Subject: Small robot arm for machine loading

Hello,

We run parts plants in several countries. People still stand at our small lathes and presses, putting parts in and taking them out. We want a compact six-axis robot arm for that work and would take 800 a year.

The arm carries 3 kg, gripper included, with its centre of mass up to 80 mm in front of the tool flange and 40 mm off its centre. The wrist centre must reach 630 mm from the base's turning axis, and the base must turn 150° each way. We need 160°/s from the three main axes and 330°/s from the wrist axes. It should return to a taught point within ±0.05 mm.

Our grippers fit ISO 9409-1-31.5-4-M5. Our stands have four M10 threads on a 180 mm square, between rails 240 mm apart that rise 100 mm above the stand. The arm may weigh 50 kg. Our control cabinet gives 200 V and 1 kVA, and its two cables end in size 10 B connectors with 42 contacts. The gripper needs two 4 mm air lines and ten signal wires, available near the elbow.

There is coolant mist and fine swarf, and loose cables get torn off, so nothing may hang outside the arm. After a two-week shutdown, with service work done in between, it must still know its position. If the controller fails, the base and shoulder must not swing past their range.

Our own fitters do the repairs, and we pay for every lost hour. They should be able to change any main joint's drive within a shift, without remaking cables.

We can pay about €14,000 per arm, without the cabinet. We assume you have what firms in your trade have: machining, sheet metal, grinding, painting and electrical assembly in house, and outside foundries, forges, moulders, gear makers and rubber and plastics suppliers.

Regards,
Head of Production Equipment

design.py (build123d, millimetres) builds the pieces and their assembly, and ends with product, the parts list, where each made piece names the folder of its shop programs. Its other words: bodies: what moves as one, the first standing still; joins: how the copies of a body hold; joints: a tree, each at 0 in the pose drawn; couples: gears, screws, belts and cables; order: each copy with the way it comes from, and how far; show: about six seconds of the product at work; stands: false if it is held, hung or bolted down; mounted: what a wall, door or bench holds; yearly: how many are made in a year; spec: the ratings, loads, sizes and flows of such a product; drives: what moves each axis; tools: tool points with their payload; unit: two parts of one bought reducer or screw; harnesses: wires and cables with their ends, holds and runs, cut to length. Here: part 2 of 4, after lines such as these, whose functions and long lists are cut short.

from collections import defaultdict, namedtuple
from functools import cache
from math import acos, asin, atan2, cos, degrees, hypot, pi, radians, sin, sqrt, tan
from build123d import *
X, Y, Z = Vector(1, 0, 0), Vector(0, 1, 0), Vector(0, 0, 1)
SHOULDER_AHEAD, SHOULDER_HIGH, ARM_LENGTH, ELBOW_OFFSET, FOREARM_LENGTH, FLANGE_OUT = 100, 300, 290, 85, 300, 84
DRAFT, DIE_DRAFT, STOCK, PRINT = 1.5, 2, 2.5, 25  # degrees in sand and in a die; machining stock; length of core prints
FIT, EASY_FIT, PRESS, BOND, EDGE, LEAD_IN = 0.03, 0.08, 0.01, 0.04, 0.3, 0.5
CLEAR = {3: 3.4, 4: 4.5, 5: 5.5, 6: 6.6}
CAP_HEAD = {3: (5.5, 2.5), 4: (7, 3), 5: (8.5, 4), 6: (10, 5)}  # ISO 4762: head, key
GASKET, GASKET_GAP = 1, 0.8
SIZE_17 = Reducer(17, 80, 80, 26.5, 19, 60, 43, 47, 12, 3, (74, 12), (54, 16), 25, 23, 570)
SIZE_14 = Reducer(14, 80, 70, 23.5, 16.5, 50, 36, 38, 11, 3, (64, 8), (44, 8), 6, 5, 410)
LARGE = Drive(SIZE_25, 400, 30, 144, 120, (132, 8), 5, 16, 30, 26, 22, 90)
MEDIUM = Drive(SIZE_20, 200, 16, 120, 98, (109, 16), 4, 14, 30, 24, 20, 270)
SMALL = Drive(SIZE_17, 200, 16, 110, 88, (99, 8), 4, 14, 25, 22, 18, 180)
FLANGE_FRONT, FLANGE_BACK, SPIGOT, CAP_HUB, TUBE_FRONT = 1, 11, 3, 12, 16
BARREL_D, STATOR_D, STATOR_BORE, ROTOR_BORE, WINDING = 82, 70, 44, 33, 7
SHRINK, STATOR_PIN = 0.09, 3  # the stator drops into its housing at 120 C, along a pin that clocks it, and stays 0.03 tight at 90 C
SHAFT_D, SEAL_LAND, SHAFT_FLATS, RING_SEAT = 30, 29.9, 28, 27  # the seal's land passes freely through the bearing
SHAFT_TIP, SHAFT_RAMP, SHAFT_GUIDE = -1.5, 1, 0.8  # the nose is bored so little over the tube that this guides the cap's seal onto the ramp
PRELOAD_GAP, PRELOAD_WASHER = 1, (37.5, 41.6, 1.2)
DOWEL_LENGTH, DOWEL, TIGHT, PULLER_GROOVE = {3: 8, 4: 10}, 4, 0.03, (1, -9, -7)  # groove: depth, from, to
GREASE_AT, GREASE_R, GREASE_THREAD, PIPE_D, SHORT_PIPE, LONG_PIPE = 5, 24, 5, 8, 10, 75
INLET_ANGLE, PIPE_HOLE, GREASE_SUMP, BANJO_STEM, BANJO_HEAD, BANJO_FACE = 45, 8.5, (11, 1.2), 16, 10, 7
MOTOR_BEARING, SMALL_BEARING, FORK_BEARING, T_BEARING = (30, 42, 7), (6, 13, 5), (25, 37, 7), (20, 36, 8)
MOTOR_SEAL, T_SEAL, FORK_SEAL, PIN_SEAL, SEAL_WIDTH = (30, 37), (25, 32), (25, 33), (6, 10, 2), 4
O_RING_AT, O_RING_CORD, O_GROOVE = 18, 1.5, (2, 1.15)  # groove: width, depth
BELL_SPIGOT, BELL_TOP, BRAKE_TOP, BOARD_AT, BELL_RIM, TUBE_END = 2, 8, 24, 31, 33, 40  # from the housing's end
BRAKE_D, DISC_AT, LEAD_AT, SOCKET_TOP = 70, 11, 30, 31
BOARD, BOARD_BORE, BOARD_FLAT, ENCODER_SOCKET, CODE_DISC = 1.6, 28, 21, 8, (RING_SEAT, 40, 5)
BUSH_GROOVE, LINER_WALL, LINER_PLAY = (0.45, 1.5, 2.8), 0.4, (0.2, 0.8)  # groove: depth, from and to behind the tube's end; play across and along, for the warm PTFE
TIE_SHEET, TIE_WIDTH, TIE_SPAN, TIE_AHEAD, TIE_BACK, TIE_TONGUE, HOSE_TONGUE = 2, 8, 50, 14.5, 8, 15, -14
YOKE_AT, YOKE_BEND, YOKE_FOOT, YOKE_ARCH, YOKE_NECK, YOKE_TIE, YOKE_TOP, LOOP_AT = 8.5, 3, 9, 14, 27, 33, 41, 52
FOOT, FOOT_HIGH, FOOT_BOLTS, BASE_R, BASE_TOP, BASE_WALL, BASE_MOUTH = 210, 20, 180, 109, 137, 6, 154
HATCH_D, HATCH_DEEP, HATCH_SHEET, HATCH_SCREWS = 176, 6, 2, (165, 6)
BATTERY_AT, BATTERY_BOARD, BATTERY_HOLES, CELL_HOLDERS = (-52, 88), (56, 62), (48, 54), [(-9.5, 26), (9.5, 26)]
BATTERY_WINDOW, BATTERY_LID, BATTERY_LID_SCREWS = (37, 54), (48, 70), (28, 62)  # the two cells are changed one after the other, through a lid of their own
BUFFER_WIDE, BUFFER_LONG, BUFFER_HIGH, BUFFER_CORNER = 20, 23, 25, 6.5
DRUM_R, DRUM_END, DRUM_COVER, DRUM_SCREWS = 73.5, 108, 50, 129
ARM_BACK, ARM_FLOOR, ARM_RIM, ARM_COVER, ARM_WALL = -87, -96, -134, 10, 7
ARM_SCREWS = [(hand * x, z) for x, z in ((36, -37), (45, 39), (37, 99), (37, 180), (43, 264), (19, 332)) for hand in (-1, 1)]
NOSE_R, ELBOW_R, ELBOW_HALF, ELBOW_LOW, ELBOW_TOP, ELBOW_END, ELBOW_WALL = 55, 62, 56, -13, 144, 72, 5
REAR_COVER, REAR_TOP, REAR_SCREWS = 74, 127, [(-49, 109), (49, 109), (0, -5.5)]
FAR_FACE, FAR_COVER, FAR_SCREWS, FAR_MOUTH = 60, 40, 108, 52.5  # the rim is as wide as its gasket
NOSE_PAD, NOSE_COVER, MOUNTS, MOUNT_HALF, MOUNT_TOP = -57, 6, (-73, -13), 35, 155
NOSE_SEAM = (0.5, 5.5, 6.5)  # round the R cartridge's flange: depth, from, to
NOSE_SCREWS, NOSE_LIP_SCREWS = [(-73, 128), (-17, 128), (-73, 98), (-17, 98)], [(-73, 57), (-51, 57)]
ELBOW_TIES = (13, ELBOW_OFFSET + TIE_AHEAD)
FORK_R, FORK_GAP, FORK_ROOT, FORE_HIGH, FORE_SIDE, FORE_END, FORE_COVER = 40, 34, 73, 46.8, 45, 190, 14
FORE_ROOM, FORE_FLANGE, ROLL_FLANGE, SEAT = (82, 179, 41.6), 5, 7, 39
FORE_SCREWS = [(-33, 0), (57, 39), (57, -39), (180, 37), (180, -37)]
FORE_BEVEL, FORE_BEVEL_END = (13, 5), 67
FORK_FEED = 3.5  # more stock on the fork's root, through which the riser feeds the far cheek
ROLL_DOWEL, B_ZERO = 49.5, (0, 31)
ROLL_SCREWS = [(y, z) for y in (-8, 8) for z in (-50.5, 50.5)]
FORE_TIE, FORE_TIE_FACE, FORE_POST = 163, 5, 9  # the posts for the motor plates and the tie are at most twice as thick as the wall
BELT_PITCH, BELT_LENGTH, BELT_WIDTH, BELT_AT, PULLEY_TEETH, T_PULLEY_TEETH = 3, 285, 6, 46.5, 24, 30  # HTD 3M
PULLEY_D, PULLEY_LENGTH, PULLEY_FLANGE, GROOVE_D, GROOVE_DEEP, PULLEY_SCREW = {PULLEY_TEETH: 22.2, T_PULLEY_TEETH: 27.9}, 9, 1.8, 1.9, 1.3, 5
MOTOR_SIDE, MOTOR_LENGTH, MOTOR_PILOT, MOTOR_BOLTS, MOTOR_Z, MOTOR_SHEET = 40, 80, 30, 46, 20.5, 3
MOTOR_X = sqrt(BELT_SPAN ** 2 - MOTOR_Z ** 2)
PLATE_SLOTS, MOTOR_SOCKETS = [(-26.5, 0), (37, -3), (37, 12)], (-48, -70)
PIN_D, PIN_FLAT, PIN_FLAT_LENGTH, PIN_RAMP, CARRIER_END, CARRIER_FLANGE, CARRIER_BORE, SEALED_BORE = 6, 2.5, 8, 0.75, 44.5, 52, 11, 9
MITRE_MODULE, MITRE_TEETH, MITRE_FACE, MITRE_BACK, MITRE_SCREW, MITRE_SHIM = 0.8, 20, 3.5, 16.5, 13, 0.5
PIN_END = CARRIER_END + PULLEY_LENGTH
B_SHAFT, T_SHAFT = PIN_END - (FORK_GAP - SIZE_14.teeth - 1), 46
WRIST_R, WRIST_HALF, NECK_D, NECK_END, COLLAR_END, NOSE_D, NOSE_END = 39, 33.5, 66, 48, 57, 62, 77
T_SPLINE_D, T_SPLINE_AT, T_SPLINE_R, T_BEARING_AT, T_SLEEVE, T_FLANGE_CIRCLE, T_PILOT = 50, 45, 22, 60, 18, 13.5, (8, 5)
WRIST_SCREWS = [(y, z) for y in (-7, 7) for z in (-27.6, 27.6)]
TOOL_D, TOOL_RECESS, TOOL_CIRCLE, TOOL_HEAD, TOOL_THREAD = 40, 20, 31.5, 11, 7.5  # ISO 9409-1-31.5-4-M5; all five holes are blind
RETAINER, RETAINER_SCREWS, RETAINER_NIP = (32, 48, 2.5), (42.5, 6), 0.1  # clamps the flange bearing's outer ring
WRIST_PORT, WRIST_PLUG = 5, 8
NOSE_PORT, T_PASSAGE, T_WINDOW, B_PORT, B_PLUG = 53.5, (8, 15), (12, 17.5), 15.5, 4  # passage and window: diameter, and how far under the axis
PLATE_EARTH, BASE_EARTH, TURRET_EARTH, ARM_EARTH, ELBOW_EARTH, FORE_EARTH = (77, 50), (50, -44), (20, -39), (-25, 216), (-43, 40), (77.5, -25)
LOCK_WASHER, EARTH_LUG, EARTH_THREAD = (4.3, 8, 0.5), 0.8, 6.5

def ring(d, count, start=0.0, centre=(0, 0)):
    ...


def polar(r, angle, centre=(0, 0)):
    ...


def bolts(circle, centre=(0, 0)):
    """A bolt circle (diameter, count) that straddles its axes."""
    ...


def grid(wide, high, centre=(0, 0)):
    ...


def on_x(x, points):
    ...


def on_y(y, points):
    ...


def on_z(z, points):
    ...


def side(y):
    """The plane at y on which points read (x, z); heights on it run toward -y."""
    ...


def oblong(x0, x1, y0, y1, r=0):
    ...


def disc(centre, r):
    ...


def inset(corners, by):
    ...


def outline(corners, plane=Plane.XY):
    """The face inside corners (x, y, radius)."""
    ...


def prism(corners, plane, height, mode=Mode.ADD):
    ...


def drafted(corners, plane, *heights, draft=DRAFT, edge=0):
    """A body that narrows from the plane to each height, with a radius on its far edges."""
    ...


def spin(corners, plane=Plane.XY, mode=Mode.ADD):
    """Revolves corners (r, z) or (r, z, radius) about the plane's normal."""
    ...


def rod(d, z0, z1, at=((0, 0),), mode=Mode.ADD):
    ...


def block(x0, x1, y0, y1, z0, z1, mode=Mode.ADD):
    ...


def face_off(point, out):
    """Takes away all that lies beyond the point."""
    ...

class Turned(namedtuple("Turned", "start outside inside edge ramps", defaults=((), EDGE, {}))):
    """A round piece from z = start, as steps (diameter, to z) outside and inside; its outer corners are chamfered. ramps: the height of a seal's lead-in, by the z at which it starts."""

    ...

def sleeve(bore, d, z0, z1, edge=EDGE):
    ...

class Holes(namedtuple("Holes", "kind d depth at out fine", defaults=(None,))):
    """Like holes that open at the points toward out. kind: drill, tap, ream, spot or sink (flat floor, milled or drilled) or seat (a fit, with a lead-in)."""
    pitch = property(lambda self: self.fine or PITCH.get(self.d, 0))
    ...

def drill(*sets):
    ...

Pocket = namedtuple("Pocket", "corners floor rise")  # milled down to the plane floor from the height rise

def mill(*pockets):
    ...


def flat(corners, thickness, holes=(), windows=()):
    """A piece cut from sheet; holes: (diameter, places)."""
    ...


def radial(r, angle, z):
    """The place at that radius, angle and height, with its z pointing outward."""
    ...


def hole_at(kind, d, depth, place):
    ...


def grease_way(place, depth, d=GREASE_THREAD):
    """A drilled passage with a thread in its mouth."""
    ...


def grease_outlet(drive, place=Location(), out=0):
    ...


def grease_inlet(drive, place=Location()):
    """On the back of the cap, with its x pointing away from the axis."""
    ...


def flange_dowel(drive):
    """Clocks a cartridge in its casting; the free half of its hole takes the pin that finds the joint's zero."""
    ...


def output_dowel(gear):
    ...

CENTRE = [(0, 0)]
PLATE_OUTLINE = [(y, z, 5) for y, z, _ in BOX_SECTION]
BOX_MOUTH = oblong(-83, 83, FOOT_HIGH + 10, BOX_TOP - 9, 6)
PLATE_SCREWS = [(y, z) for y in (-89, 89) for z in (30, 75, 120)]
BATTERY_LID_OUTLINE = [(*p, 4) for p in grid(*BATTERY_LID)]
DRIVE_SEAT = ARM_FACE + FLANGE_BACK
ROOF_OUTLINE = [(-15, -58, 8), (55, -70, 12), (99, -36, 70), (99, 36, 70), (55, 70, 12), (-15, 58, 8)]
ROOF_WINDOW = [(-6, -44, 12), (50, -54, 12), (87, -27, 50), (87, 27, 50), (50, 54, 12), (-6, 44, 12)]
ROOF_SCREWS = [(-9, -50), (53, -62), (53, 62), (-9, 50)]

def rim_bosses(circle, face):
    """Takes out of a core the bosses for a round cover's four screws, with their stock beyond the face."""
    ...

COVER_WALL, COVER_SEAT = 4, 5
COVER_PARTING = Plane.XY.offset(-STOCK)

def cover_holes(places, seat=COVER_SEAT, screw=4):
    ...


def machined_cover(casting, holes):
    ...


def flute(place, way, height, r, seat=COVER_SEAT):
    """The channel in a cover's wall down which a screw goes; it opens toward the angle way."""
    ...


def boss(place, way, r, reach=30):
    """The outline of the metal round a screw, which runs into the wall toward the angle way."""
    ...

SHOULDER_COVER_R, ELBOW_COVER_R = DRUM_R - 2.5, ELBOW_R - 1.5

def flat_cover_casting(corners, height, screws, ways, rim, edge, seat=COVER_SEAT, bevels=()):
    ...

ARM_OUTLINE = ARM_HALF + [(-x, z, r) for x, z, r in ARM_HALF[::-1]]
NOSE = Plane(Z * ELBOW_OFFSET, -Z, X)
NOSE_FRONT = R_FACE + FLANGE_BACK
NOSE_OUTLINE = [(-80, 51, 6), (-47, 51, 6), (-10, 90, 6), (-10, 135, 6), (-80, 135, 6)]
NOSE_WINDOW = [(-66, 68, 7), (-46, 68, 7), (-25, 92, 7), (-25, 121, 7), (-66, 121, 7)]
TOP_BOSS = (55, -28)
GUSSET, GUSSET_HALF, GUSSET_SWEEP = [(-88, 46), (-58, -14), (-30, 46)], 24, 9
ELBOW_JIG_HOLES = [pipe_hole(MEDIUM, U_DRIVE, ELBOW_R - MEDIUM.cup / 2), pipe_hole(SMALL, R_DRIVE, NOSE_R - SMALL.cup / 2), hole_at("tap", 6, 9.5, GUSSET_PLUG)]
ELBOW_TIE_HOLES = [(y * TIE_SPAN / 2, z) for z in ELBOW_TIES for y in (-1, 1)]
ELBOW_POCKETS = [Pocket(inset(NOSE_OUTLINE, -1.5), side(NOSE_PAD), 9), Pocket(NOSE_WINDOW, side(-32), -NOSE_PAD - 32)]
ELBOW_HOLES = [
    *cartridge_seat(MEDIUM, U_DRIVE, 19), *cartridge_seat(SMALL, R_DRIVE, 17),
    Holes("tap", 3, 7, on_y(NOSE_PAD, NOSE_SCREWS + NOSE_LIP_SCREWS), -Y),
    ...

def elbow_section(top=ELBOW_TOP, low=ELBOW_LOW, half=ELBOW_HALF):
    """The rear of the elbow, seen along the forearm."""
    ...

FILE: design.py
@cache
def elbow_casting():
    with BuildPart() as nose:
        spin([(0, NOSE_FRONT - 4.5), (NOSE_R, NOSE_FRONT - 1.5), (NOSE_R, 10), (0, 10)], NOSE)
        for x in MOUNTS:
            add(drafted(oblong(x - 8, x + 8, 110, MOUNT_TOP + STOCK + 1, 4), side(0), -MOUNT_HALF, MOUNT_HALF, edge=2.5))
            fillet(nose.edges(Select.NEW), 4)
    with BuildPart() as elbow:
        prism(elbow_section(), Plane.YZ.offset(-7), ELBOW_END + 13)
        fillet(elbow.faces().sort_by(Axis.X)[0].edges(), 7)
        add(drafted(oblong(-50, ELBOW_END + 3.5, -50, 200), side(0), -70, 70), mode=Mode.INTERSECT)
        add(nose.part)
        add(drafted(disc((0, 0), ELBOW_R), side(0), STOCK - DRIVE_SEAT, -FAR_FACE - STOCK))
        loft([outline([(x + GUSSET_SWEEP * abs(k), z, 0) for x, z in GUSSET], side(k * GUSSET_HALF)) for k in (-1, 0, 1)], ruled=True)
        add(drafted([(NOSE_FRONT - 3, 62, 4), (-78, 46, 4), (-78, 138, 4), (NOSE_FRONT - 3, 106, 4)], side(0), ELBOW_HALF))
        add(drafted([(-86, 45, 8), (-45, 45, 8), (2, 92, 8), (2, 139.5, 8), (-86, 139.5, 8)], side(0), 1.5 - NOSE_PAD, edge=2))
        add(drafted([(-47, 40, 4), (-35, 36, 4), (4, 80, 4), (-3, 89, 4)], side(-30), 35, edge=2))
        add(drafted([(-30, 50, 5), (36, 50, 5), (6, 90, 5)], side(-30), 32, edge=2))
        add(drafted(oblong(TOP_BOSS[0] - 9, TOP_BOSS[0] + 9, 120, ELBOW_TOP + 5, 5), side(0), 40, edge=3))
    return elbow.part


@cache
def elbow_core():
    nose, barrel, u_cored, r_cored = NOSE_R - ELBOW_WALL - 1, ELBOW_R - ELBOW_WALL - 2, MEDIUM.cup / 2 - STOCK, SMALL.cup / 2 - STOCK
    with BuildPart() as core:
        prism(inset(elbow_section(), ELBOW_WALL), Plane.YZ.offset(3), ELBOW_END + PRINT - 3)
        fillet(core.faces().sort_by(Axis.X)[0].edges(), 3)
        for place in REAR_SCREWS:
            prism(disc(place, 7), Plane.YZ.offset(ELBOW_END - 14), 18, Mode.SUBTRACT)
        for pad in (boss(ELBOW_EARTH, 180, 6), *(boss(p, 270, 5) for p in ELBOW_TIE_HOLES[:2]), oblong(-ELBOW_HALF, ELBOW_HALF, ELBOW_TIES[1] - 4.5, ELBOW_TIES[1] + 4.5)):
            prism(pad, Plane.YZ.offset(ELBOW_END - 11), 13, Mode.SUBTRACT)
        spin([(0, NOSE_FRONT - PRINT - 2), (r_cored, NOSE_FRONT - PRINT), (r_cored, NOSE_FRONT + 15), (nose, NOSE_FRONT + 15, 3), (nose, 12), (0, 12)], NOSE)
        spin([(0, DRIVE_SEAT - PRINT), (u_cored - 1.1, DRIVE_SEAT - PRINT), (u_cored, DRIVE_SEAT + 15), (barrel - 2, DRIVE_SEAT + 18, 3), (barrel, 0),
              (FAR_MOUTH, FAR_FACE), (FAR_MOUTH - 1, FAR_FACE + PRINT), (0, FAR_FACE + PRINT)], Plane((0, 0, 0), X, Y))
        rim_bosses(FAR_SCREWS, Plane(Y * FAR_FACE, X, Y))
    return core.part


def make_elbow_housing():
    with BuildPart() as elbow:
        add(elbow_casting())
        add(elbow_core(), mode=Mode.SUBTRACT)
        for point, out in ((Y * DRIVE_SEAT, -Y), (Y * FAR_FACE, Y), (X * NOSE_FRONT, -X), (X * ELBOW_END, X), (Z * MOUNT_TOP, Z)):
            face_off(point, out)
        mill(*ELBOW_POCKETS)
        drill(*ELBOW_HOLES, *ELBOW_JIG_HOLES)
    return elbow.part


REAR_WAYS = (180, 0, 270)
REAR_COVER_HOLES = cover_holes(REAR_SCREWS)


def rear_cover_body(wall):
    sections = [(-STOCK, elbow_section()), (REAR_COVER - 24, elbow_section(REAR_TOP + 10, ELBOW_LOW + 2, ELBOW_HALF - 1.5)),
                (REAR_COVER - wall, elbow_section(REAR_TOP, ELBOW_LOW + 11, ELBOW_HALF - 3))]
    with BuildPart() as body:
        loft([outline(inset([c for c in corners if c[0]], wall), Plane.XY.offset(z)) for z, corners in sections], ruled=True)
        fillet(body.faces().sort_by(Axis.Z)[-1].edges(), 9 - wall)
    return body.part


def rear_cover_casting():
    with BuildPart() as room:
        add(rear_cover_body(COVER_WALL + 0.5))
        add([drafted(boss(*screw, 11), COVER_PARTING, REAR_COVER, draft=-DIE_DRAFT) for screw in zip(REAR_SCREWS, REAR_WAYS)], mode=Mode.SUBTRACT)
    with BuildPart() as cover:
        add(rear_cover_body(0))
        add(room.part, mode=Mode.SUBTRACT)
        add([flute(place, way, REAR_COVER, 6.5) for place, way in zip(REAR_SCREWS, REAR_WAYS)], mode=Mode.SUBTRACT)
    return cover.part


def make_rear_cover():
    return machined_cover(rear_cover_casting(), REAR_COVER_HOLES)


NOSE_COVER_SEAT = 2.5
NOSE_COVER_HOLES = cover_holes(NOSE_SCREWS, NOSE_COVER_SEAT, 3) + cover_holes(NOSE_LIP_SCREWS, NOSE_COVER_SEAT, 3)


def nose_cover_casting():
    with BuildPart() as cover:
        add(drafted(NOSE_OUTLINE, COVER_PARTING, NOSE_COVER + STOCK, draft=3, edge=1.5))
        prism([(40, 3.5, 0), (63, 3.5, 0), (77, NOSE_COVER + 0.5, 0), (40, NOSE_COVER + 0.5, 0)], Plane.YZ, -100, Mode.SUBTRACT)
        add([flute(place, way, NOSE_COVER, 7, NOSE_COVER_SEAT) for place, way in zip(NOSE_SCREWS, (135, 45, 180, 340))], mode=Mode.SUBTRACT)
    return cover.part


def make_nose_cover():
    return machined_cover(nose_cover_casting(), NOSE_COVER_HOLES)


# ======== Forearm: the wrist centre is its origin. Its two motors and covers lie half a turn apart

FORK_TAPER = 5.5
FORK_CORNER = FORK_R * tan(radians(45 - FORK_TAPER / 2))
FORK_FULL = (FORE_HIGH * cos(radians(FORK_TAPER)) - FORK_R) / sin(radians(FORK_TAPER))
FORE_OUTLINE = [(-FORK_R, -FORK_CORNER, FORK_R), (FORK_FULL, -FORE_HIGH, 100), (FORE_END, -FORE_HIGH, 9),
                (FORE_END, FORE_HIGH, 9), (FORK_FULL, FORE_HIGH, 100), (-FORK_R, FORK_CORNER, FORK_R)]
FORE_RIM = inset(FORE_OUTLINE, FORE_SIDE * tan(radians(1)))
FORE_WINDOW = oblong(FORE_ROOM[0], FORE_ROOM[1], -FORE_ROOM[2], FORE_ROOM[2], 2)
MOTOR_PLATE, MOTOR_POST = oblong(-33, 44, -20.5, 20.5, 4), MOTOR_X + PLATE_SLOTS[1][0]
FORE_TIE_HOLES = [(FORE_TIE, z * TIE_SPAN / 2) for z in (-1, 1)]
FORK_POCKET = Pocket(oblong(-FORK_R - 20, FORK_ROOT, -FORK_GAP, FORK_GAP, 10.5), Plane(Z * (FORE_HIGH + 1), X, -Z), 2 * FORE_HIGH + 2)
PLATE_POCKETS = [Pocket(oblong(MOTOR_X - 35, MOTOR_X + 46, -MOTOR_Z - 21.3, -MOTOR_Z + 21.3, 4.5), Plane(Y * way * SEAT, X, Y * way), FORE_SIDE - SEAT) for way in (1, -1)]
HEAD_POCKETS = [Pocket(oblong(FORE_END - 22, FORE_END - FORE_FLANGE, -36, 36, 5.5), Plane(Z * way * FORE_HIGH, X, Z * way), 10) for way in (1, -1)]
FORE_TIE_THREADS = Holes("tap", 3, 7, on_y(FORE_TIE_FACE, FORE_TIE_HOLES), Y)
FORE_EARTH_HOLE = Holes("tap", 4, EARTH_THREAD, on_y(FORE_SIDE, [FORE_EARTH]), Y)
FORE_HOLES = [
    *(holes for way in (1, -1) for holes in (  # both seats of the B axis are bored in line from +y
        Holes("spot", CARRIER_FLANGE + 2, FORE_SIDE - SEAT, on_y(way * FORE_SIDE, CENTRE), Y * way),
        Holes("seat", SIZE_14.recess, 2 * SEAT + 1 if way > 0 else SEAT - FORK_GAP, on_y(way * SEAT, CENTRE), Y * way),
        Holes("tap", 4, 7.5, on_y(way * FORE_SIDE, FORE_SCREWS), Y * way),
        Holes("tap", 3, 8, on_y(way * SEAT, [(MOTOR_X + x, way * (MOTOR_Z + z)) for x, z in PLATE_SLOTS]), Y * way))),
    Holes("drill", CLEAR[3], 6, on_y(SEAT, bolts(SIZE_14.inner)), Y),
    Holes("ream", SIZE_14.screw, 6, on_y(SEAT, [output_dowel(SIZE_14)]), Y),
    Holes("ream", 3, FORE_SIDE - FORK_GAP + 1, on_y(-FORE_SIDE, [B_ZERO]), -Y),
    Holes("ream", DOWEL, FORE_FLANGE + 1, on_x(FORE_END, [(0, -ROLL_DOWEL)]), X),
    Holes("tap", 3, 6.5, on_y(-SEAT, bolts(SIZE_14.inner)), -Y),
    Holes("spot", 10, 2, on_y(FORE_TIE_FACE + 2, FORE_TIE_HOLES), Y), FORE_EARTH_HOLE,
    Holes("seat", SMALL.hub, FORE_END - FORE_ROOM[1] + 1, on_x(FORE_END, CENTRE), X),
    Holes("drill", PIPE_HOLE, FORE_END - FORE_ROOM[1] + 1, on_x(FORE_END, [(-SMALL.inlet[0], -SMALL.inlet[1])]), X),
    Holes("drill", CLEAR[4], FORE_FLANGE + 1, on_x(FORE_END, ROLL_SCREWS), X)]


@cache
def forearm_casting():
    half, r = FORE_SIDE + STOCK, FORE_POST / 2
    with BuildPart() as room:
        add(drafted(FORE_WINDOW, side(0), -half, half, draft=-1))
        add([drafted(boss(p, way, 6), side(0), -half, half, draft=1) for p, way in zip(FORE_SCREWS[3:], (90, 270))], mode=Mode.SUBTRACT)
        for way in (1, -1):
            parting = Plane((0, 0, 0), X, Y * way)
            add(drafted(oblong(MOTOR_POST - r, MOTOR_POST + r, -50, -11, r), parting, SEAT + 2, draft=1), mode=Mode.SUBTRACT)
            add(drafted(oblong(FORE_TIE - r, FORE_TIE + r, -50, r - TIE_SPAN / 2, r), parting, -6.5, 6.5), mode=Mode.SUBTRACT)
    with BuildPart() as forearm:
        add(drafted([(x + 8, z, 0) if x == FORE_END else (x, z, r) for x, z, r in FORE_OUTLINE], side(0), -60, 60, draft=1))
        spin([(0, FORE_END - FORE_FLANGE - 4.5), (NOSE_R, FORE_END - FORE_FLANGE - 1.6), (NOSE_R, FORE_END + 6), (0, FORE_END + 6)], Plane.YZ)
        add(drafted(oblong(-60, FORE_END + 3, -70, 70), side(0), -half, half, draft=1), mode=Mode.INTERSECT)
        add(room.part, mode=Mode.SUBTRACT)
    return forearm.part

def fork_core():
    with BuildPart() as core:
        prism([(x - FORK_FEED, y, r) for x, y, r in inset(FORK_POCKET.corners, STOCK)], FORK_POCKET.floor.offset(-PRINT), FORK_POCKET.rise + 2 * PRINT)
    return core.part


def make_forearm():
    with BuildPart() as forearm:
        add(forearm_casting())
        for point, out in ((Y * FORE_SIDE, Y), (Y * -FORE_SIDE, -Y), (X * FORE_END, X)):
            face_off(point, out)
        mill(FORK_POCKET, *PLATE_POCKETS, *HEAD_POCKETS)
        drill(*FORE_HOLES, FORE_TIE_THREADS)
    return forearm.part


FORE_COVER_SEAT = 7
FORE_COVER_HOLES = cover_holes(FORE_SCREWS, FORE_COVER_SEAT)


def forearm_bevel(hand):
    """What the cover lacks along one edge of the fork; it runs out in a ramp where the motor room begins."""
    wide, deep = FORE_BEVEL
    edge = Rot(0, 0, hand * FORK_TAPER) * Pos(0, hand * (FORK_R - wide), FORE_COVER) * Rot(-hand * degrees(atan2(deep, wide)), 0, 0)
    with BuildPart() as bevel:
        prism([(-2 * FORK_R, 0, 0), (FORE_BEVEL_END + 4, 0, 6), (FORE_BEVEL_END + 24, 10, 0), (-2 * FORK_R, 10, 0)], Plane(edge * side(2 * wide).location), 4 * wide)
    return bevel.part


def forearm_cover_casting():
    return flat_cover_casting(FORE_RIM, FORE_COVER, FORE_SCREWS, (180, 90, 270, 45, 315), COVER_WALL, 3.5, FORE_COVER_SEAT, [forearm_bevel(hand) for hand in (-1, 1)])


def make_forearm_cover():
    return machined_cover(forearm_cover_casting(), FORE_COVER_HOLES)


# ======== Wrist: its centre is the origin, the tool lies toward -x

T_AXIS = Plane((0, 0, 0), Y, -X)
T_SPLINE_SCREWS = [polar(T_SPLINE_R, hand * a) for hand in (1, -1) for a in (60, 120, 150)]
T_FLANGE_SCREWS, T_FLANGE_DOWELS = [polar(T_FLANGE_CIRCLE / 2, middle + a) for middle in (90, 270) for a in (-53, 0, 53)], ring(T_FLANGE_CIRCLE, 2)
B_FLOOR, FORK_SEAL_AT = FORK_GAP - SIZE_14.length, WRIST_HALF - FORK_BEARING[2] - SEAL_WIDTH - 0.5
B_GEAR_THREADS = Holes("tap", 3, 9.5, on_y(B_FLOOR, bolts(SIZE_14.outer)), Y)
WRIST_HOLES = [
    Holes("seat", SIZE_14.d, WRIST_HALF - B_FLOOR, on_y(WRIST_HALF, CENTRE), Y),
    Holes("seat", FORK_BEARING[1] - 2 * PRESS, FORK_BEARING[2], on_y(-WRIST_HALF, CENTRE), -Y),
    Holes("seat", FORK_SEAL[1], SEAL_WIDTH + 0.5, on_y(FORK_BEARING[2] - WRIST_HALF, CENTRE), -Y),
    Holes("spot", FORK_SEAL[1] - 3, FORK_SEAL_AT + B_FLOOR + 1, on_y(-FORK_SEAL_AT, CENTRE), -Y),
    Holes("seat", T_SPLINE_D, 6, on_x(-NECK_END, CENTRE), -X),
    Holes("seat", T_SLEEVE, 30, on_x(6 - NECK_END, CENTRE), -X),
    Holes("tap", 3, 8, on_x(6 - NECK_END, T_SPLINE_SCREWS), -X),
    Holes("drill", T_PASSAGE[0], NECK_END - 6, on_x(6 - NECK_END, [(0, -T_PASSAGE[1])]), -X),
    Holes("ream", 3, 5, on_y(-WRIST_HALF, [B_ZERO]), -Y),
    Holes("tap", 3, 8, on_x(-NECK_END, WRIST_SCREWS), -X)]
WRIST_OUTLET, T_INLET, B_INLET = Pos(0, WRIST_PORT, WRIST_R), radial(NECK_D / 2, 90, NOSE_PORT), Pos(-B_PORT, 0, SEAT + 3)
WRIST_GREASE_WAY, NOSE_GREASE_WAY = grease_way(WRIST_OUTLET, 26, WRIST_PLUG), hole_at("tap", GREASE_THREAD, 11, T_INLET)


@cache
def wrist_body_casting():
    with BuildPart() as wrist:
        add(drafted(disc((0, 0), WRIST_R), side(0), -WRIST_HALF - STOCK, WRIST_HALF + STOCK))
        spin([(0, 0), (NECK_D / 2, 0), (NECK_D / 2, NECK_END + 1.5), (0, NECK_END + 3.5)], T_AXIS)
        add(drafted(disc((0, 0), SIZE_14.d / 2 - STOCK), side(WRIST_HALF + STOCK), WRIST_HALF - B_FLOOR, draft=3, edge=3), mode=Mode.SUBTRACT)
        add(drafted(disc((0, 0), 14), side(-WRIST_HALF - STOCK), -34, draft=3, edge=3), mode=Mode.SUBTRACT)
    return wrist.part


def make_wrist_body():
    with BuildPart() as wrist:
        add(wrist_body_casting())
        for point, out in ((Y * WRIST_HALF, Y), (Y * -WRIST_HALF, -Y), (X * -NECK_END, -X)):
            face_off(point, out)
        drill(*WRIST_HOLES, B_GEAR_THREADS, *WRIST_GREASE_WAY)
    return wrist.part


T_BEARING_END, RETAINER_SEAT = T_BEARING_AT + T_BEARING[2], T_BEARING_AT + RETAINER_NIP
WRIST_NOSE = Turned(NECK_END, [(NECK_D, COLLAR_END), (NOSE_D, NOSE_END)],
                    [(T_SPLINE_D, 55), (RETAINER[1] + 0.5, RETAINER_SEAT), (T_BEARING[1], T_BEARING_END), (T_SEAL[1], FLANGE_OUT - TOOL_HEAD - 0.5), (TOOL_D + 1, NOSE_END)], LEAD_IN)
WRIST_NOSE_HOLES = [Holes("spot", 6.5, NOSE_END - COLLAR_END, on_z(NOSE_END, WRIST_SCREWS), Z), Holes("drill", CLEAR[3], 10, on_z(COLLAR_END, WRIST_SCREWS), Z),
                    Holes("tap", 3, 7, on_z(RETAINER_SEAT, bolts(RETAINER_SCREWS)), -Z),
                    Holes("drill", 2, 1, on_z(NOSE_END, [(0, -TOOL_D / 2 - 3)]), Z)]  # zero mark, beside the flange's dowel hole


def make_wrist_nose():
    return turned_piece(WRIST_NOSE, [*WRIST_NOSE_HOLES, NOSE_GREASE_WAY])


RETAINER_HOLES = Holes("drill", CLEAR[3], RETAINER[2] + 0.5, on_z(RETAINER[2], bolts(RETAINER_SCREWS)), Z)


def retainer_blank():
    return flat(disc((0, 0), RETAINER[1] / 2), RETAINER[2], [(RETAINER[0], CENTRE)])


def make_bearing_retainer():
    with BuildPart() as retainer:
        add(retainer_blank())
        drill(RETAINER_HOLES)
    return retainer.part


TOOL_FLOOR, TOOL_START = FLANGE_OUT - 9, T_BEARING_AT + 0.2  # the journal ends short, so that the screws clamp the bearing's ring
TOOL_FLANGE = Turned(T_BEARING_AT - T_PILOT[1] + 0.3,  # its pilot centres the flexspline, and two dowels drive it
                     [(T_PILOT[0] - PRESS, TOOL_START), (T_BEARING[0] - PRESS, T_BEARING_END), (T_SEAL[0], FLANGE_OUT - TOOL_HEAD), (TOOL_D - 0.02, FLANGE_OUT)], [(0, TOOL_FLOOR), (TOOL_RECESS, FLANGE_OUT)])
TOOL_HOLES = [Holes("tap", 5, TOOL_THREAD, on_z(FLANGE_OUT, bolts((TOOL_CIRCLE, 4))), Z), Holes("ream", 5, 6, on_z(FLANGE_OUT, [(0, -TOOL_CIRCLE / 2)]), Z),
              Holes("drill", CLEAR[3], TOOL_FLOOR - T_BEARING_AT + 1, on_z(TOOL_START, T_FLANGE_SCREWS), -Z), Holes("ream", 3, DOWEL_LENGTH[3] / 2, on_z(TOOL_START, T_FLANGE_DOWELS), -Z)]


def turned_piece(profile, holes=()):
    with BuildPart() as piece:
        spin(profile.section())
        drill(*holes)
    return piece.part


def make_tool_flange():
    return turned_piece(TOOL_FLANGE, TOOL_HOLES)


ROLL = Turned(-ROLL_FLANGE, [(2 * NOSE_R, 0)], [(SMALL.hub + 1, -SPIGOT), (SIZE_17.recess, 0)], LEAD_IN)
ROLL_HOLES = [Holes("spot", 6, 3.2, on_z(-ROLL_FLANGE, bolts(SIZE_17.inner)), -Z), Holes("drill", CLEAR[3], 4.5, on_z(3.2 - ROLL_FLANGE, bolts(SIZE_17.inner)), -Z),
              Holes("tap", 4, ROLL_FLANGE + 1.5, on_z(-ROLL_FLANGE, ROLL_SCREWS), -Z), Holes("drill", PIPE_HOLE, ROLL_FLANGE - SPIGOT + 0.5, on_z(-ROLL_FLANGE, [SMALL.inlet]), -Z),
              Holes("ream", DOWEL, ROLL_FLANGE + 0.5, on_z(-ROLL_FLANGE, [(0, ROLL_DOWEL), flange_dowel(SMALL)]), -Z),
              Holes("ream", SIZE_17.screw, ROLL_FLANGE + 0.5, on_z(-ROLL_FLANGE, [output_dowel(SIZE_17)]), -Z)]
ROLL_RIM_HOLES = [hole_at("sink", 3, 3, radial(NOSE_R, 22.5 + 45 * k, -ROLL_FLANGE / 2)) for k in range(8)]


def make_roll_flange():
    return turned_piece(ROLL, ROLL_HOLES + ROLL_RIM_HOLES)


# ======== Gaskets

def gasket(corners, opening, screws, screw=4):
    with BuildPart() as hole:
        prism(opening, Plane.XY, GASKET)
        rod(2 * screw + 3, 0, GASKET, screws, Mode.SUBTRACT)
    with BuildPart() as piece:
        add(flat(corners, GASKET, [(CLEAR[screw], screws)]))
        add(hole.part, mode=Mode.SUBTRACT)
    return piece.part


def make_base_gasket():
    return gasket(disc((0, 0), HATCH_D / 2 - 0.5), disc((0, 0), BASE_MOUTH / 2 - 2), bolts(HATCH_SCREWS))


def make_connector_gasket():
    return gasket(inset(PLATE_OUTLINE, 0.5), BOX_MOUTH, PLATE_SCREWS)


def make_battery_gasket():
    return gasket(BATTERY_LID_OUTLINE, [(*p, 2) for p in grid(*BATTERY_WINDOW)], grid(*BATTERY_LID_SCREWS), 3)


def make_turret_gasket():
    return gasket(ROOF_OUTLINE, ROOF_WINDOW, ROOF_SCREWS)


def make_shoulder_gasket():
    return gasket(disc((0, 0), SHOULDER_COVER_R - 0.5), disc((0, 0), SHOULDER_COVER_R - 8), ring(DRUM_SCREWS, 4))


def make_lower_arm_gasket():
    return gasket(inset(ARM_OUTLINE, 0.5), inset(ARM_OUTLINE, ARM_WALL), ARM_SCREWS)


def make_elbow_gasket():
    return gasket(disc((0, 0), ELBOW_COVER_R - 0.5), disc((0, 0), ELBOW_COVER_R - 8), ring(FAR_SCREWS, 4))


def make_rear_gasket():
    rim = [c for c in elbow_section() if c[0]]
    return gasket(inset(rim, 0.5), inset(rim, 6), REAR_SCREWS)


def make_nose_gasket():
    return gasket(inset(NOSE_OUTLINE, 0.5), NOSE_WINDOW, NOSE_SCREWS + NOSE_LIP_SCREWS, 3)


def make_forearm_gasket():
    return gasket(inset(FORE_RIM, 0.3), inset(FORE_RIM, 4.5), FORE_SCREWS)


# ======== Joint cartridges. z = 0 is the output face, and the motor lies up z

BELL_CIRCLE = (BARREL_D + STATOR_D) / 2
BELL_SCREWS, BRAKE_SCREWS, BOARD_HOLES = bolts((BELL_CIRCLE, 4)), ring(62, 3, 90), ring(58, 3, 60)
YOKE_SCREWS, LOOP_SCREWS = ([polar(BELL_CIRCLE / 2, hand * angle) for hand in (1, -1)] for angle in (60, 20))
BRAKE_SOCKET, ENCODER_PLUG, DISC_SCREWS, DISC_SCREW_AT = (26, 13), (-17, -18), (150, 240), BRAKE_TOP + 1 + CODE_DISC[2] / 2


def housing_profile(drive):
    gear, seat = drive.gear, drive.wall - MOTOR_BEARING[2]
    return Turned(FLANGE_FRONT, [(drive.flange, FLANGE_BACK), (drive.cup - EASY_FIT, drive.wall), (BARREL_D, drive.end)],
                  [(gear.d, gear.length), (SHAFT_D + 3, gear.length + 2), (MOTOR_SEAL[1], seat), (MOTOR_BEARING[1], drive.wall), (STATOR_D - 4, drive.stator), (STATOR_D, drive.end)], LEAD_IN)


def housing_holes(drive):
    sunk, flange_bolts = drive.screw + 0.2, bolts(drive.bolts)
    return [Holes("spot", CAP_HEAD[drive.screw][0] + 1, sunk, on_z(FLANGE_FRONT, flange_bolts), -Z),
            Holes("drill", CLEAR[drive.screw], FLANGE_BACK - sunk, on_z(FLANGE_FRONT + sunk, flange_bolts), -Z),
            Holes("ream", DOWEL, FLANGE_BACK - FLANGE_FRONT + 0.5, on_z(FLANGE_FRONT, [flange_dowel(drive)]), -Z),
            Holes("sink", *GREASE_SUMP, on_z(drive.gear.length, [polar(GREASE_R, drive.outlet)]), -Z),
            Holes("tap", 3, 8, on_z(drive.end, BELL_SCREWS), Z)]


def reducer_room_holes(drive):
    """The threads for the reducer, and the grease outlet that opens behind it."""
    gear = drive.gear
    return [Holes("tap", gear.screw, drive.gear_screw_length - gear.ring + 1, on_z(gear.length, bolts(gear.outer)), -Z),
            *grease_way(grease_outlet(drive), drive.cup / 2 - GREASE_R - 0.5),
            Holes("drill", CLEAR[3], GREASE_AT + 1.5, on_z(gear.length, [polar(GREASE_R, drive.outlet)]), -Z)]


def stator_pin(drive):
    return radial(BARREL_D / 2, 180, drive.stator + drive.stack - 4)


def stator_pin_hole(drive):
    return hole_at("ream", STATOR_PIN, DOWEL_LENGTH[STATOR_PIN], stator_pin(drive))


def drive_housing(drive):
    with BuildPart() as housing:
        spin(housing_profile(drive).section())
        spin(oblong(drive.cup / 2 - O_GROOVE[1], drive.cup, O_RING_AT - O_GROOVE[0] / 2, O_RING_AT + O_GROOVE[0] / 2), mode=Mode.SUBTRACT)
        if drive is SMALL:
            spin(oblong(drive.flange / 2 - NOSE_SEAM[0], drive.flange, *NOSE_SEAM[1:]), mode=Mode.SUBTRACT)
        drill(*housing_holes(drive), *reducer_room_holes(drive), stator_pin_hole(drive))
    return housing.part


def shaft_profile(drive):
    rear = drive.end - BELL_SPIGOT
    return Turned(SHAFT_TIP, [(drive.land, 4), (drive.gear.bore - PRESS, drive.gear.teeth), (SEAL_LAND, drive.wall - MOTOR_BEARING[2]),
                              (SHAFT_D + PRESS, drive.wall), (ROTOR_BORE, drive.stator - 3), (ROTOR_BORE + 3, drive.stator),
                              (ROTOR_BORE - BOND, rear), (SHAFT_D + PRESS, rear + MOTOR_BEARING[2]), (SHAFT_D - 0.3, drive.end + BRAKE_TOP + 1), (RING_SEAT - BOND, drive.end + BOARD_AT - 1)],
                  [(drive.tube + SHAFT_GUIDE, drive.gear.teeth), (drive.tube + 2, drive.end + BOARD_AT - 1)], ramps={SHAFT_TIP: SHAFT_RAMP})


def shaft_flats(drive):
    """Across flats, from z, to z: for the wave generator and for the brake disc."""
    return [(drive.gear.flats, 3, drive.gear.teeth), (SHAFT_FLATS, drive.end + BELL_TOP, drive.end + BRAKE_TOP + 2)]


def motor_shaft(drive):
    with BuildPart() as shaft:
        spin(shaft_profile(drive).section())
        for flats, z0, z1 in shaft_flats(drive):
            block(flats / 2, 20, -20, 20, z0, z1, Mode.SUBTRACT)
            block(-20, -flats / 2, -20, 20, z0, z1, Mode.SUBTRACT)
    return shaft.part


def cap_profile(drive):
    return Turned(-CAP_HUB, [(drive.hub - FIT, 0.2 - SPIGOT), (drive.gear.recess - FIT, SPIGOT)],
                  [(drive.tube, SHAFT_TIP - 0.5), (drive.land - 0.5, SPIGOT - SEAL_WIDTH), (drive.land + 8, SPIGOT)], LEAD_IN)


def cap_thread(drive):
    return hole_at("tap", GREASE_THREAD, 2 * SPIGOT + 2, grease_inlet(drive))


def output_cap(drive):
    """Slides onto the floor of the reducer's recess, where retaining compound holds and seals it; the link shuts it in, and it is drawn out by the groove in its hub."""
    deep, *span = PULLER_GROOVE
    with BuildPart() as cap:
        spin(cap_profile(drive).section())
        spin(oblong(drive.hub / 2 - deep, drive.hub, *span), mode=Mode.SUBTRACT)
        drill(cap_thread(drive))
    return cap.part


def tube_profile(drive):
    return Turned(-TUBE_FRONT, [(drive.tube + TIGHT, drive.end + TUBE_END)], [(drive.tube - 2, drive.end + TUBE_END)], 0.2)


def bush_grooves(drive):
    """Diameter, from z, to z."""
    deep, near, far = BUSH_GROOVE
    return [(drive.tube + TIGHT - 2 * deep, *span) for span in ((near - TUBE_FRONT, far - TUBE_FRONT), (drive.end + TUBE_END - far, drive.end + TUBE_END - near))]


def cable_tube(drive):
    with BuildPart() as tube:
        spin(tube_profile(drive).section())
        for d, *span in bush_grooves(drive):
            spin(oblong(d / 2, d, *span), mode=Mode.SUBTRACT)
    return tube.part


def liner_profile(drive):
    """Lines the tube, and is shut in by its two bushes."""
    d, end = drive.tube - 2 - LINER_PLAY[0], drive.end + TUBE_END - LINER_PLAY[1]
    return Turned(-TUBE_FRONT, [(d, end)], [(d - 2 * LINER_WALL, end)], 0)


def make_large_drive_housing():
    return drive_housing(LARGE)


def make_medium_drive_housing():
    return drive_housing(MEDIUM)


def make_small_drive_housing():
    return drive_housing(SMALL)


def make_large_motor_shaft():
    return motor_shaft(LARGE)


def make_medium_motor_shaft():
    return motor_shaft(MEDIUM)


def make_small_motor_shaft():
    return motor_shaft(SMALL)


def make_large_output_cap():
    return output_cap(LARGE)


def make_medium_output_cap():
    return output_cap(MEDIUM)


def make_small_output_cap():
    return output_cap(SMALL)


def make_large_cable_tube():
    return cable_tube(LARGE)


def make_medium_cable_tube():
    return cable_tube(MEDIUM)


def make_small_cable_tube():
    return cable_tube(SMALL)


def make_large_tube_liner():
    return turned_piece(liner_profile(LARGE))


def make_medium_tube_liner():
    return turned_piece(liner_profile(MEDIUM))


def make_small_tube_liner():
    return turned_piece(liner_profile(SMALL))


# One bore in the bell's skirt centres the brake and the encoder head; its rim carries the harness's yoke
END_BELL = Turned(-BELL_SPIGOT, [(STATOR_D - FIT, 0), (BARREL_D, BELL_RIM)], [(MOTOR_BEARING[1], MOTOR_BEARING[2] - BELL_SPIGOT + PRELOAD_GAP), (38, BELL_TOP), (BRAKE_D, BELL_RIM)])
END_BELL_HOLES = [Holes("drill", CLEAR[3], BELL_RIM + 0.5, on_z(BELL_RIM, BELL_SCREWS), Z), Holes("tap", 3, 7, on_z(BELL_RIM, YOKE_SCREWS + LOOP_SCREWS), Z),
                  Holes("tap", 3, 11.5, on_z(-BELL_SPIGOT, BRAKE_SCREWS), -Z), Holes("sink", 14, 11, on_z(-BELL_SPIGOT, [(LEAD_AT, 0)]), -Z)]
KEY_HOLES = [hole_at("drill", 5, 7, radial(BARREL_D / 2, angle, DISC_SCREW_AT)) for angle in DISC_SCREWS]  # to the code disc's set screws


def make_end_bell():
    return turned_piece(END_BELL, END_BELL_HOLES + KEY_HOLES)


def make_stop_buffer():
    return flat([(*p, BUFFER_CORNER) for p in grid(BUFFER_WIDE, BUFFER_LONG)], BUFFER_HIGH)


def make_battery_board():
    return flat([(*p, 3) for p in grid(*BATTERY_BOARD)], BOARD, [(3.2, grid(*BATTERY_HOLES)), (2.6, [(x + 6 * hand, 23.25 * hand) for x, _ in CELL_HOLDERS for hand in (-1, 1)])])


TIE_STRIP = [(*p, 2) for p in grid(TIE_WIDTH, TIE_SPAN + TIE_WIDTH)]
TIE_HOLES = [(0, y * TIE_SPAN / 2) for y in (-1, 1)]
TIE_BEND, TIE_HEAD = TIE_BACK + TIE_SHEET - TIE_AHEAD, (12, 3)


def tie_strip(tongue=()):
    return flat([*TIE_STRIP[:2], *tongue, *TIE_STRIP[2:]], TIE_SHEET, [(CLEAR[3], TIE_HOLES)])


def make_tie_bridge():
    """A strip with two hammer-headed tongues, to which the wires and the hoses are tied."""
    neck, head, end = TIE_WIDTH / 2, TIE_HEAD[0] / 2, TIE_TONGUE - 1
    half = [(neck, -neck, 0), (end - TIE_HEAD[1], -neck, 0), (end - TIE_HEAD[1], -head, 1), (end, -head, 1)]
    tongue = [*half, *((x, -y, r) for x, y, r in half[::-1])]
    return tie_strip([(x, at + y, r) for at in (HOSE_TONGUE, 0) for x, y, r in tongue])


def make_tie_bracket():
    """A strip whose tongue is bent up beside the joint's axis."""
    inner, t = TIE_BEND - TIE_SHEET, TIE_SHEET
    with BuildPart() as bracket:
        add(tie_strip())
        prism([(0, 0, 0), (0, t, 0), (inner, t, t), (inner, TIE_TONGUE, 0), (inner - t, TIE_TONGUE, 0), (inner - t, 0, 2 * t)], side(TIE_WIDTH / 2), TIE_WIDTH)
        block(inner - t, inner, -TIE_HEAD[0] / 2, TIE_HEAD[0] / 2, TIE_TONGUE - TIE_HEAD[1], TIE_TONGUE)
    return bracket.part


YOKE_LEG = YOKE_SCREWS[0][1] - YOKE_FOOT / 2, YOKE_SCREWS[0][1] + YOKE_FOOT / 2
YOKE_HEEL, YOKE_TOE, YOKE_KNEE = YOKE_AT + TIE_SHEET + YOKE_BEND, YOKE_SCREWS[0][0] + YOKE_FOOT / 2, TIE_SHEET + YOKE_BEND


def yoke_upright():
    """Corners (y, z) above the bend: two legs, an arch over the tube's mouth, and a hammer-headed tongue."""
    (inner, outer), neck, head, chin = YOKE_LEG, TIE_WIDTH / 2, TIE_HEAD[0] / 2, YOKE_TOP - TIE_HEAD[1]
    half = [(inner - 12, YOKE_ARCH, 3), (inner, YOKE_KNEE + 3, 2), (inner, YOKE_KNEE, 0), (outer, YOKE_KNEE, 0), (outer, YOKE_ARCH + 1, 3),
            (neck, YOKE_NECK, 2), (neck, chin, 0), (head, chin, 1), (head, YOKE_TOP, 1)]
    return [*half, *((-y, z, r) for y, z, r in half[::-1])]


def yoke_feet(heel):
    for x, y in YOKE_SCREWS:
        low, high = y - YOKE_FOOT / 2, y + YOKE_FOOT / 2
        add(flat([(heel, low, 0), (YOKE_TOE, low, 2), (YOKE_TOE, high, 2), (heel, high, 0)], TIE_SHEET, [(CLEAR[3], [(x, y)])]))


def make_tie_yoke():
    """Stands on the end bell's rim, and anchors the wires beside the joint's axis."""
    with BuildPart() as yoke:
        for _, y in YOKE_SCREWS:
            leg = outline(oblong(y - YOKE_FOOT / 2, y + YOKE_FOOT / 2, 0, TIE_SHEET), Plane.YZ.offset(YOKE_HEEL))
            revolve(leg, Axis((YOKE_HEEL, 0, YOKE_KNEE), Y), 90)
        yoke_feet(YOKE_HEEL)
        prism(yoke_upright(), Plane.YZ.offset(YOKE_AT), TIE_SHEET)
    return yoke.part


def make_tie_loop():
    """Stands out from the S end bell; the arm harness is tied to its bar, next to its plugs."""
    (x, y), w = LOOP_SCREWS[0], TIE_WIDTH / 2
    half = [(LOOP_AT + w, y + w, 4), (x - w, y + w, 2), (x - w, y - w, 2), (LOOP_AT - w, y - w, 2)]
    return flat([*half, *((a, -b, r) for a, b, r in half[::-1])], TIE_SHEET, [(CLEAR[3], LOOP_SCREWS)])


# ======== Wrist drives. z counts outward from the wrist centre

def carrier_bore(start, end, sealed=True):
    """Two bearing seats; behind the outer one a lip seal keeps the grease from the belt."""
    seat, shoulder = SMALL_BEARING[1] - PRESS, end - SMALL_BEARING[2]
    between = [(SEALED_BORE, shoulder - PIN_SEAL[2] - 0.5), (PIN_SEAL[1], shoulder)] if sealed else [(CARRIER_BORE, shoulder)]
    return [(seat, start + SMALL_BEARING[2]), *between, (seat, end)]


CARRIER_HEAD = [(SIZE_14.recess - FIT, SEAT), (CARRIER_FLANGE, SEAT + 3), (20, CARRIER_END)]
B_CARRIER = Turned(FORK_GAP - SPIGOT, CARRIER_HEAD, carrier_bore(FORK_GAP - SPIGOT, CARRIER_END))
# The B reducer alone places the wrist: the fork bearing floats on the trunnion, 1 mm from its shoulder
TRUNNION = Turned(MITRE_BACK, [(22, FORK_SEAL_AT - 3), (FORK_BEARING[0] - PRESS, WRIST_HALF + 1), *CARRIER_HEAD], carrier_bore(MITRE_BACK, CARRIER_END), ramps={FORK_SEAL_AT - 3: SHAFT_RAMP})
T_CARRIER = Turned(MITRE_BACK, [(T_SLEEVE - FIT, T_SPLINE_AT - 3), (T_SPLINE_D - FIT, T_SPLINE_AT)], carrier_bore(MITRE_BACK, T_SPLINE_AT, sealed=False))
CARRIER_HOLES = [Holes("drill", CLEAR[3], 4, on_z(SEAT + 3, bolts(SIZE_14.inner)), Z)]
B_CARRIER_HOLES = [*CARRIER_HOLES, Holes("drill", CLEAR[3], 4, on_z(SEAT + 3, [output_dowel(SIZE_14)]), Z), *grease_way(B_INLET, 12, B_PLUG)]
T_CARRIER_HOLES = [Holes("drill", CLEAR[3], 4, on_z(T_SPLINE_AT, T_SPLINE_SCREWS), Z), Holes("sink", T_WINDOW[0], 4, on_z(T_SPLINE_AT, [(0, T_WINDOW[1])]), Z)]


def make_b_carrier():
    return turned_piece(B_CARRIER, B_CARRIER_HOLES)


def make_trunnion():
    return turned_piece(TRUNNION, CARRIER_HOLES)


def make_t_carrier():
    return turned_piece(T_CARRIER, T_CARRIER_HOLES)


def pin_profile(length):
    return Turned(PIN_END - length, [(PIN_D, PIN_END)], ramps={PIN_END - length: PIN_RAMP})


def wrist_shaft(length):
    with BuildPart() as shaft:
        spin(pin_profile(length).section())
        for z in (PIN_END - length, PIN_END - PIN_FLAT_LENGTH):
            block(PIN_FLAT, PIN_D, -PIN_D, PIN_D, z, z + PIN_FLAT_LENGTH, Mode.SUBTRACT)
    return shaft.part


def make_b_shaft():
    return wrist_shaft(B_SHAFT)


def make_t_shaft():
    return wrist_shaft(T_SHAFT)

def pulley_profile(teeth):
    return Turned(0, [(8, 0.5), (round(PULLEY_D[teeth]) + 4, PULLEY_FLANGE), (PULLEY_D[teeth], PULLEY_LENGTH)], [(PIN_D, PULLEY_LENGTH)])


def pulley_thread(teeth):
    return hole_at("tap", 3, PULLEY_D[teeth] / 2 - 2, radial(PULLEY_D[teeth] / 2, 0, PULLEY_SCREW))


def groove_angles(teeth):
    return [360 * (k + 0.5) / teeth for k in range(teeth)]


def toothed_pulley(teeth):
    r = PULLEY_D[teeth] / 2
    with BuildPart() as pulley:
        spin(pulley_profile(teeth).section())
        for angle in groove_angles(teeth):
            prism(oblong(r - GROOVE_DEEP, r + 3, -GROOVE_D / 2, GROOVE_D / 2, GROOVE_D / 2), Plane(Pos(0, 0, PULLEY_FLANGE) * Rot(0, 0, angle)), PULLEY_LENGTH, Mode.SUBTRACT)
        drill(pulley_thread(teeth))
    return pulley.part


def make_pulley():
    return toothed_pulley(PULLEY_TEETH)


def make_t_motor_pulley():
    return toothed_pulley(T_PULLEY_TEETH)


def make_motor_plate():
    slots = [[(*p, CLEAR[3] / 2) for p in grid(CLEAR[3] + 2, CLEAR[3], (x, -z))] for x, z in PLATE_SLOTS]
    return flat(MOTOR_PLATE, MOTOR_SHEET, [(MOTOR_PILOT + 0.3, CENTRE), (CLEAR[3], bolts((MOTOR_BOLTS, 4))[::2])], slots)


# ======== Bought units

def flatted_bore(d, flats, z0, z1):
    """A bore with two flats; on the wrist's shafts, with one, and with room for retaining compound."""
    with BuildPart() as bore:
        rod(d + BOND if d == PIN_D else d, z0, z1)
        block(-d if d == PIN_D else -flats / 2, flats / 2, -d, d, z0, z1, Mode.INTERSECT)
    add(bore.part, mode=Mode.SUBTRACT)


RACE_PLAY = 0.07


def raceway(d, z, reach, mode):
    """A ring of balls or crossed rollers."""
    r = d / 2
    spin([(r - reach, z), (r, z - reach), (r + reach, z), (r, z + reach)], mode=mode)


def circular_spline(gear):
    with BuildPart() as spline:
        spin(Turned(0, [(gear.spline, gear.length - 3)], [(gear.recess, SPIGOT), (gear.flex + 0.1, gear.teeth), (gear.flex + 2, gear.length - 3)]).section())
        raceway(gear.spline, gear.length - 8, 3, Mode.SUBTRACT)
        rod(gear.screw, 0, 2 * gear.screw + 1.5, bolts(gear.inner), Mode.SUBTRACT)
        rod(gear.screw, 0, DOWEL_LENGTH[gear.screw] / 2, [output_dowel(gear)], Mode.SUBTRACT)
    return spline.part


def flexspline(gear):
    r, back = gear.flex / 2, gear.length - 1
    with BuildPart() as hat:
        sleeve(gear.spline + 0.1, gear.d - 0.02, gear.length - gear.ring, gear.length, LEAD_IN)
        raceway(gear.spline, gear.length - 8, 3 - RACE_PLAY, Mode.ADD)
        spin([(r - 0.6, 4), (r, 4), (r, back - 0.6), (gear.spline / 2 + 1, back - 0.6), (gear.spline / 2 + 1, back), (r - 0.6, back)])
        rod(CLEAR[gear.screw], 0, gear.length, bolts(gear.outer), Mode.SUBTRACT)
    return hat.part


def cam_with_bearing(flex, z0, z1):
    """Grease passes between the balls, where their cage leaves room."""
    r = flex / 2 - 0.65
    rod(2 * r, z0, z1)
    rod(0.22 * r - 1.2, z0, z1, ring(1.78 * r - 1, 10), Mode.SUBTRACT)


def wave_generator(gear):
    with BuildPart() as generator:
        cam_with_bearing(gear.flex, 4, gear.teeth)
        if gear.bore == PIN_D:
            rod(8, SPIGOT, 4)
        else:
            rod(gear.bore + 0.8, gear.teeth - 0.4, gear.teeth, mode=Mode.SUBTRACT)
        flatted_bore(gear.bore, gear.flats + 0.04, 4.5, gear.teeth)
        rod(gear.bore, SPIGOT, 4.5, mode=Mode.SUBTRACT)
    return generator.part


def t_circular_spline():
    with BuildPart() as spline:
        sleeve(SIZE_14.flex + 0.1, T_SPLINE_D - 0.02, T_SPLINE_AT, T_SPLINE_AT + 6)
        rod(CLEAR[3], T_SPLINE_AT, T_SPLINE_AT + 6, [*T_SPLINE_SCREWS, (0, T_SPLINE_R)], Mode.SUBTRACT)  # a spare bolt hole takes the grease past the mesh
    return spline.part


def t_flexspline():
    with BuildPart() as cup:
        rod(SIZE_14.flex, T_SPLINE_AT + 0.5, T_BEARING_AT - 4)
        rod(SIZE_14.flex - 1.2, T_SPLINE_AT, T_BEARING_AT - 4.6, mode=Mode.SUBTRACT)
        rod(24, T_BEARING_AT - 6, T_BEARING_AT)
        rod(3, T_BEARING_AT - 6, T_BEARING_AT, T_FLANGE_SCREWS, Mode.SUBTRACT)
        rod(3, T_BEARING_AT - 4.5, T_BEARING_AT, T_FLANGE_DOWELS, Mode.SUBTRACT)
        drill(Holes("seat", *T_PILOT, on_z(T_BEARING_AT, CENTRE), Z))
    return cup.part


def t_wave_generator():
    with BuildPart() as generator:
        cam_with_bearing(SIZE_14.flex, T_SPLINE_AT + 1, T_SPLINE_AT + 6)
        rod(8, T_SPLINE_AT, T_SPLINE_AT + 1)
        rod(12, T_SPLINE_AT + 6, PIN_END - 0.5)
        flatted_bore(PIN_D, 2 * PIN_FLAT + 0.04, T_SPLINE_AT + 1, PIN_END)
        rod(PIN_D, T_SPLINE_AT, T_SPLINE_AT + 1, mode=Mode.SUBTRACT)
    return generator.part


def socket(centre, size, top, length, plane=Plane.XY):
    """A moulded socket for a plug of that size, with its mouth at top."""
    prism([(*p, 0) for p in grid(size[0] + 1.8, size[1] + 1.8, centre)], plane.offset(top - length), length)
    prism([(*p, 0) for p in grid(size[0] + 0.2, size[1] + 0.2, centre)], plane.offset(top - 6.2), 6.2, Mode.SUBTRACT)


def stator(drive):
    top = drive.end - drive.stator + SOCKET_TOP
    with BuildPart() as part:
        sleeve(STATOR_BORE, STATOR_D + SHRINK, 0, drive.stack)
        half = (STATOR_PIN + EASY_FIT) / 2
        block(-STATOR_D, DOWEL_LENGTH[STATOR_PIN] + 0.3 - BARREL_D / 2, -half, half, 0, drive.stack, Mode.SUBTRACT)
        spin(oblong(STATOR_BORE / 2 + 1.5, STATOR_D / 2 - 3, -WINDING, drive.stack + WINDING, 3))
        rod(4.5, drive.stack, top - 9, [(LEAD_AT - 1, 0)])
        socket((LEAD_AT, 0), (6.9, 6.9), top, 10)  # Micro-Fit 2x2
    return part.part


def plain_ring(bore, d, width):
    with BuildPart() as part:
        sleeve(bore, d, 0, width)
    return part.part


def brake_body():
    with BuildPart() as brake:
        sleeve(34, BRAKE_D - FIT, BELL_TOP, BRAKE_TOP)
        rod(52, DISC_AT - 0.1, DISC_AT + 2.6, mode=Mode.SUBTRACT)
        rod(CLEAR[3], BELL_TOP, BRAKE_TOP, BRAKE_SCREWS, Mode.SUBTRACT)
        rod(3, BRAKE_TOP - 6.5, BRAKE_TOP, BOARD_HOLES, Mode.SUBTRACT)
        block(LEAD_AT - 5, BRAKE_D, -5.5, 5.5, BELL_TOP, BRAKE_TOP, Mode.SUBTRACT)
        socket(BRAKE_SOCKET, (5.7, 7.3), SOCKET_TOP, SOCKET_TOP - BRAKE_TOP + 1)  # JST XH 2
    return brake.part


def brake_disc():
    with BuildPart() as part:
        rod(50, DISC_AT, DISC_AT + 2.5)
        flatted_bore(SHAFT_D - 0.2, SHAFT_FLATS + 0.06, DISC_AT, DISC_AT + 2.5)
    return part.part


def encoder_head():
    """The potted scanning unit of an inductive encoder, which reads its disc all the way round."""
    with BuildPart() as head:
        rod(BRAKE_D - FIT, 0, BOARD)
        rod(CODE_DISC[1], 0, 4.5)
        face_off(X * BOARD_FLAT, X)
        rod(BOARD_BORE, 0, ENCODER_SOCKET, mode=Mode.SUBTRACT)
        rod(3.2, 0, BOARD, BOARD_HOLES, Mode.SUBTRACT)
        socket(ENCODER_PLUG, (15.8, 4.5), ENCODER_SOCKET, ENCODER_SOCKET)  # JST PH 7
    return head.part


def code_disc():
    bore, d, width = CODE_DISC
    with BuildPart() as hub:
        sleeve(bore, d, 0, width)
        drill(*(hole_at("spot", 3, d / 4, radial(d / 2, angle, width / 2)) for angle in DISC_SCREWS))
    return hub.part


MOTOR_OUTLINE = [(*p, 4) for p in grid(MOTOR_SIDE, MOTOR_SIDE)]
MOTOR_SCREWS = bolts((MOTOR_BOLTS, 4))[::2]


def wrist_motor_frame():
    """Frame with its stator, brake and encoder; the rooms inside are the rotor's, the brake disc's and the code disc's."""
    with BuildPart() as frame:
        prism(MOTOR_OUTLINE, Plane.XY, -60)
        prism(inset(MOTOR_OUTLINE, 1), Plane.XY, -MOTOR_LENGTH)
        rod(MOTOR_PILOT, 0, 2.5)
        for d, z0, z1 in ((8.06, -72, 3), (20, -38, -8), (31, -52.2, -49.8), (26, -76, -66)):
            rod(d, z0, z1, mode=Mode.SUBTRACT)
        rod(3, -7, 0, MOTOR_SCREWS, Mode.SUBTRACT)
        socket((0, MOTOR_SOCKETS[0]), (9.9, 6.9), MOTOR_SIDE / 2 + 7, 9, Plane.YZ)  # Micro-Fit 2x3
        socket((0, MOTOR_SOCKETS[1]), (15.8, 4.5), MOTOR_SIDE / 2 + 7, 9, Plane.YZ)  # JST PH 7
    return frame.part


def wrist_motor_rotor():
    with BuildPart() as rotor:
        for d, z0, z1 in ((8, -71, 2), (PIN_D, 2, 15.5), (19, -37, -9), (30, -52, -50), (22, -71, -70)):
            rod(d, z0, z1)
        block(PIN_FLAT, PIN_D, -PIN_D, PIN_D, 5, 16, Mode.SUBTRACT)
    return rotor.part
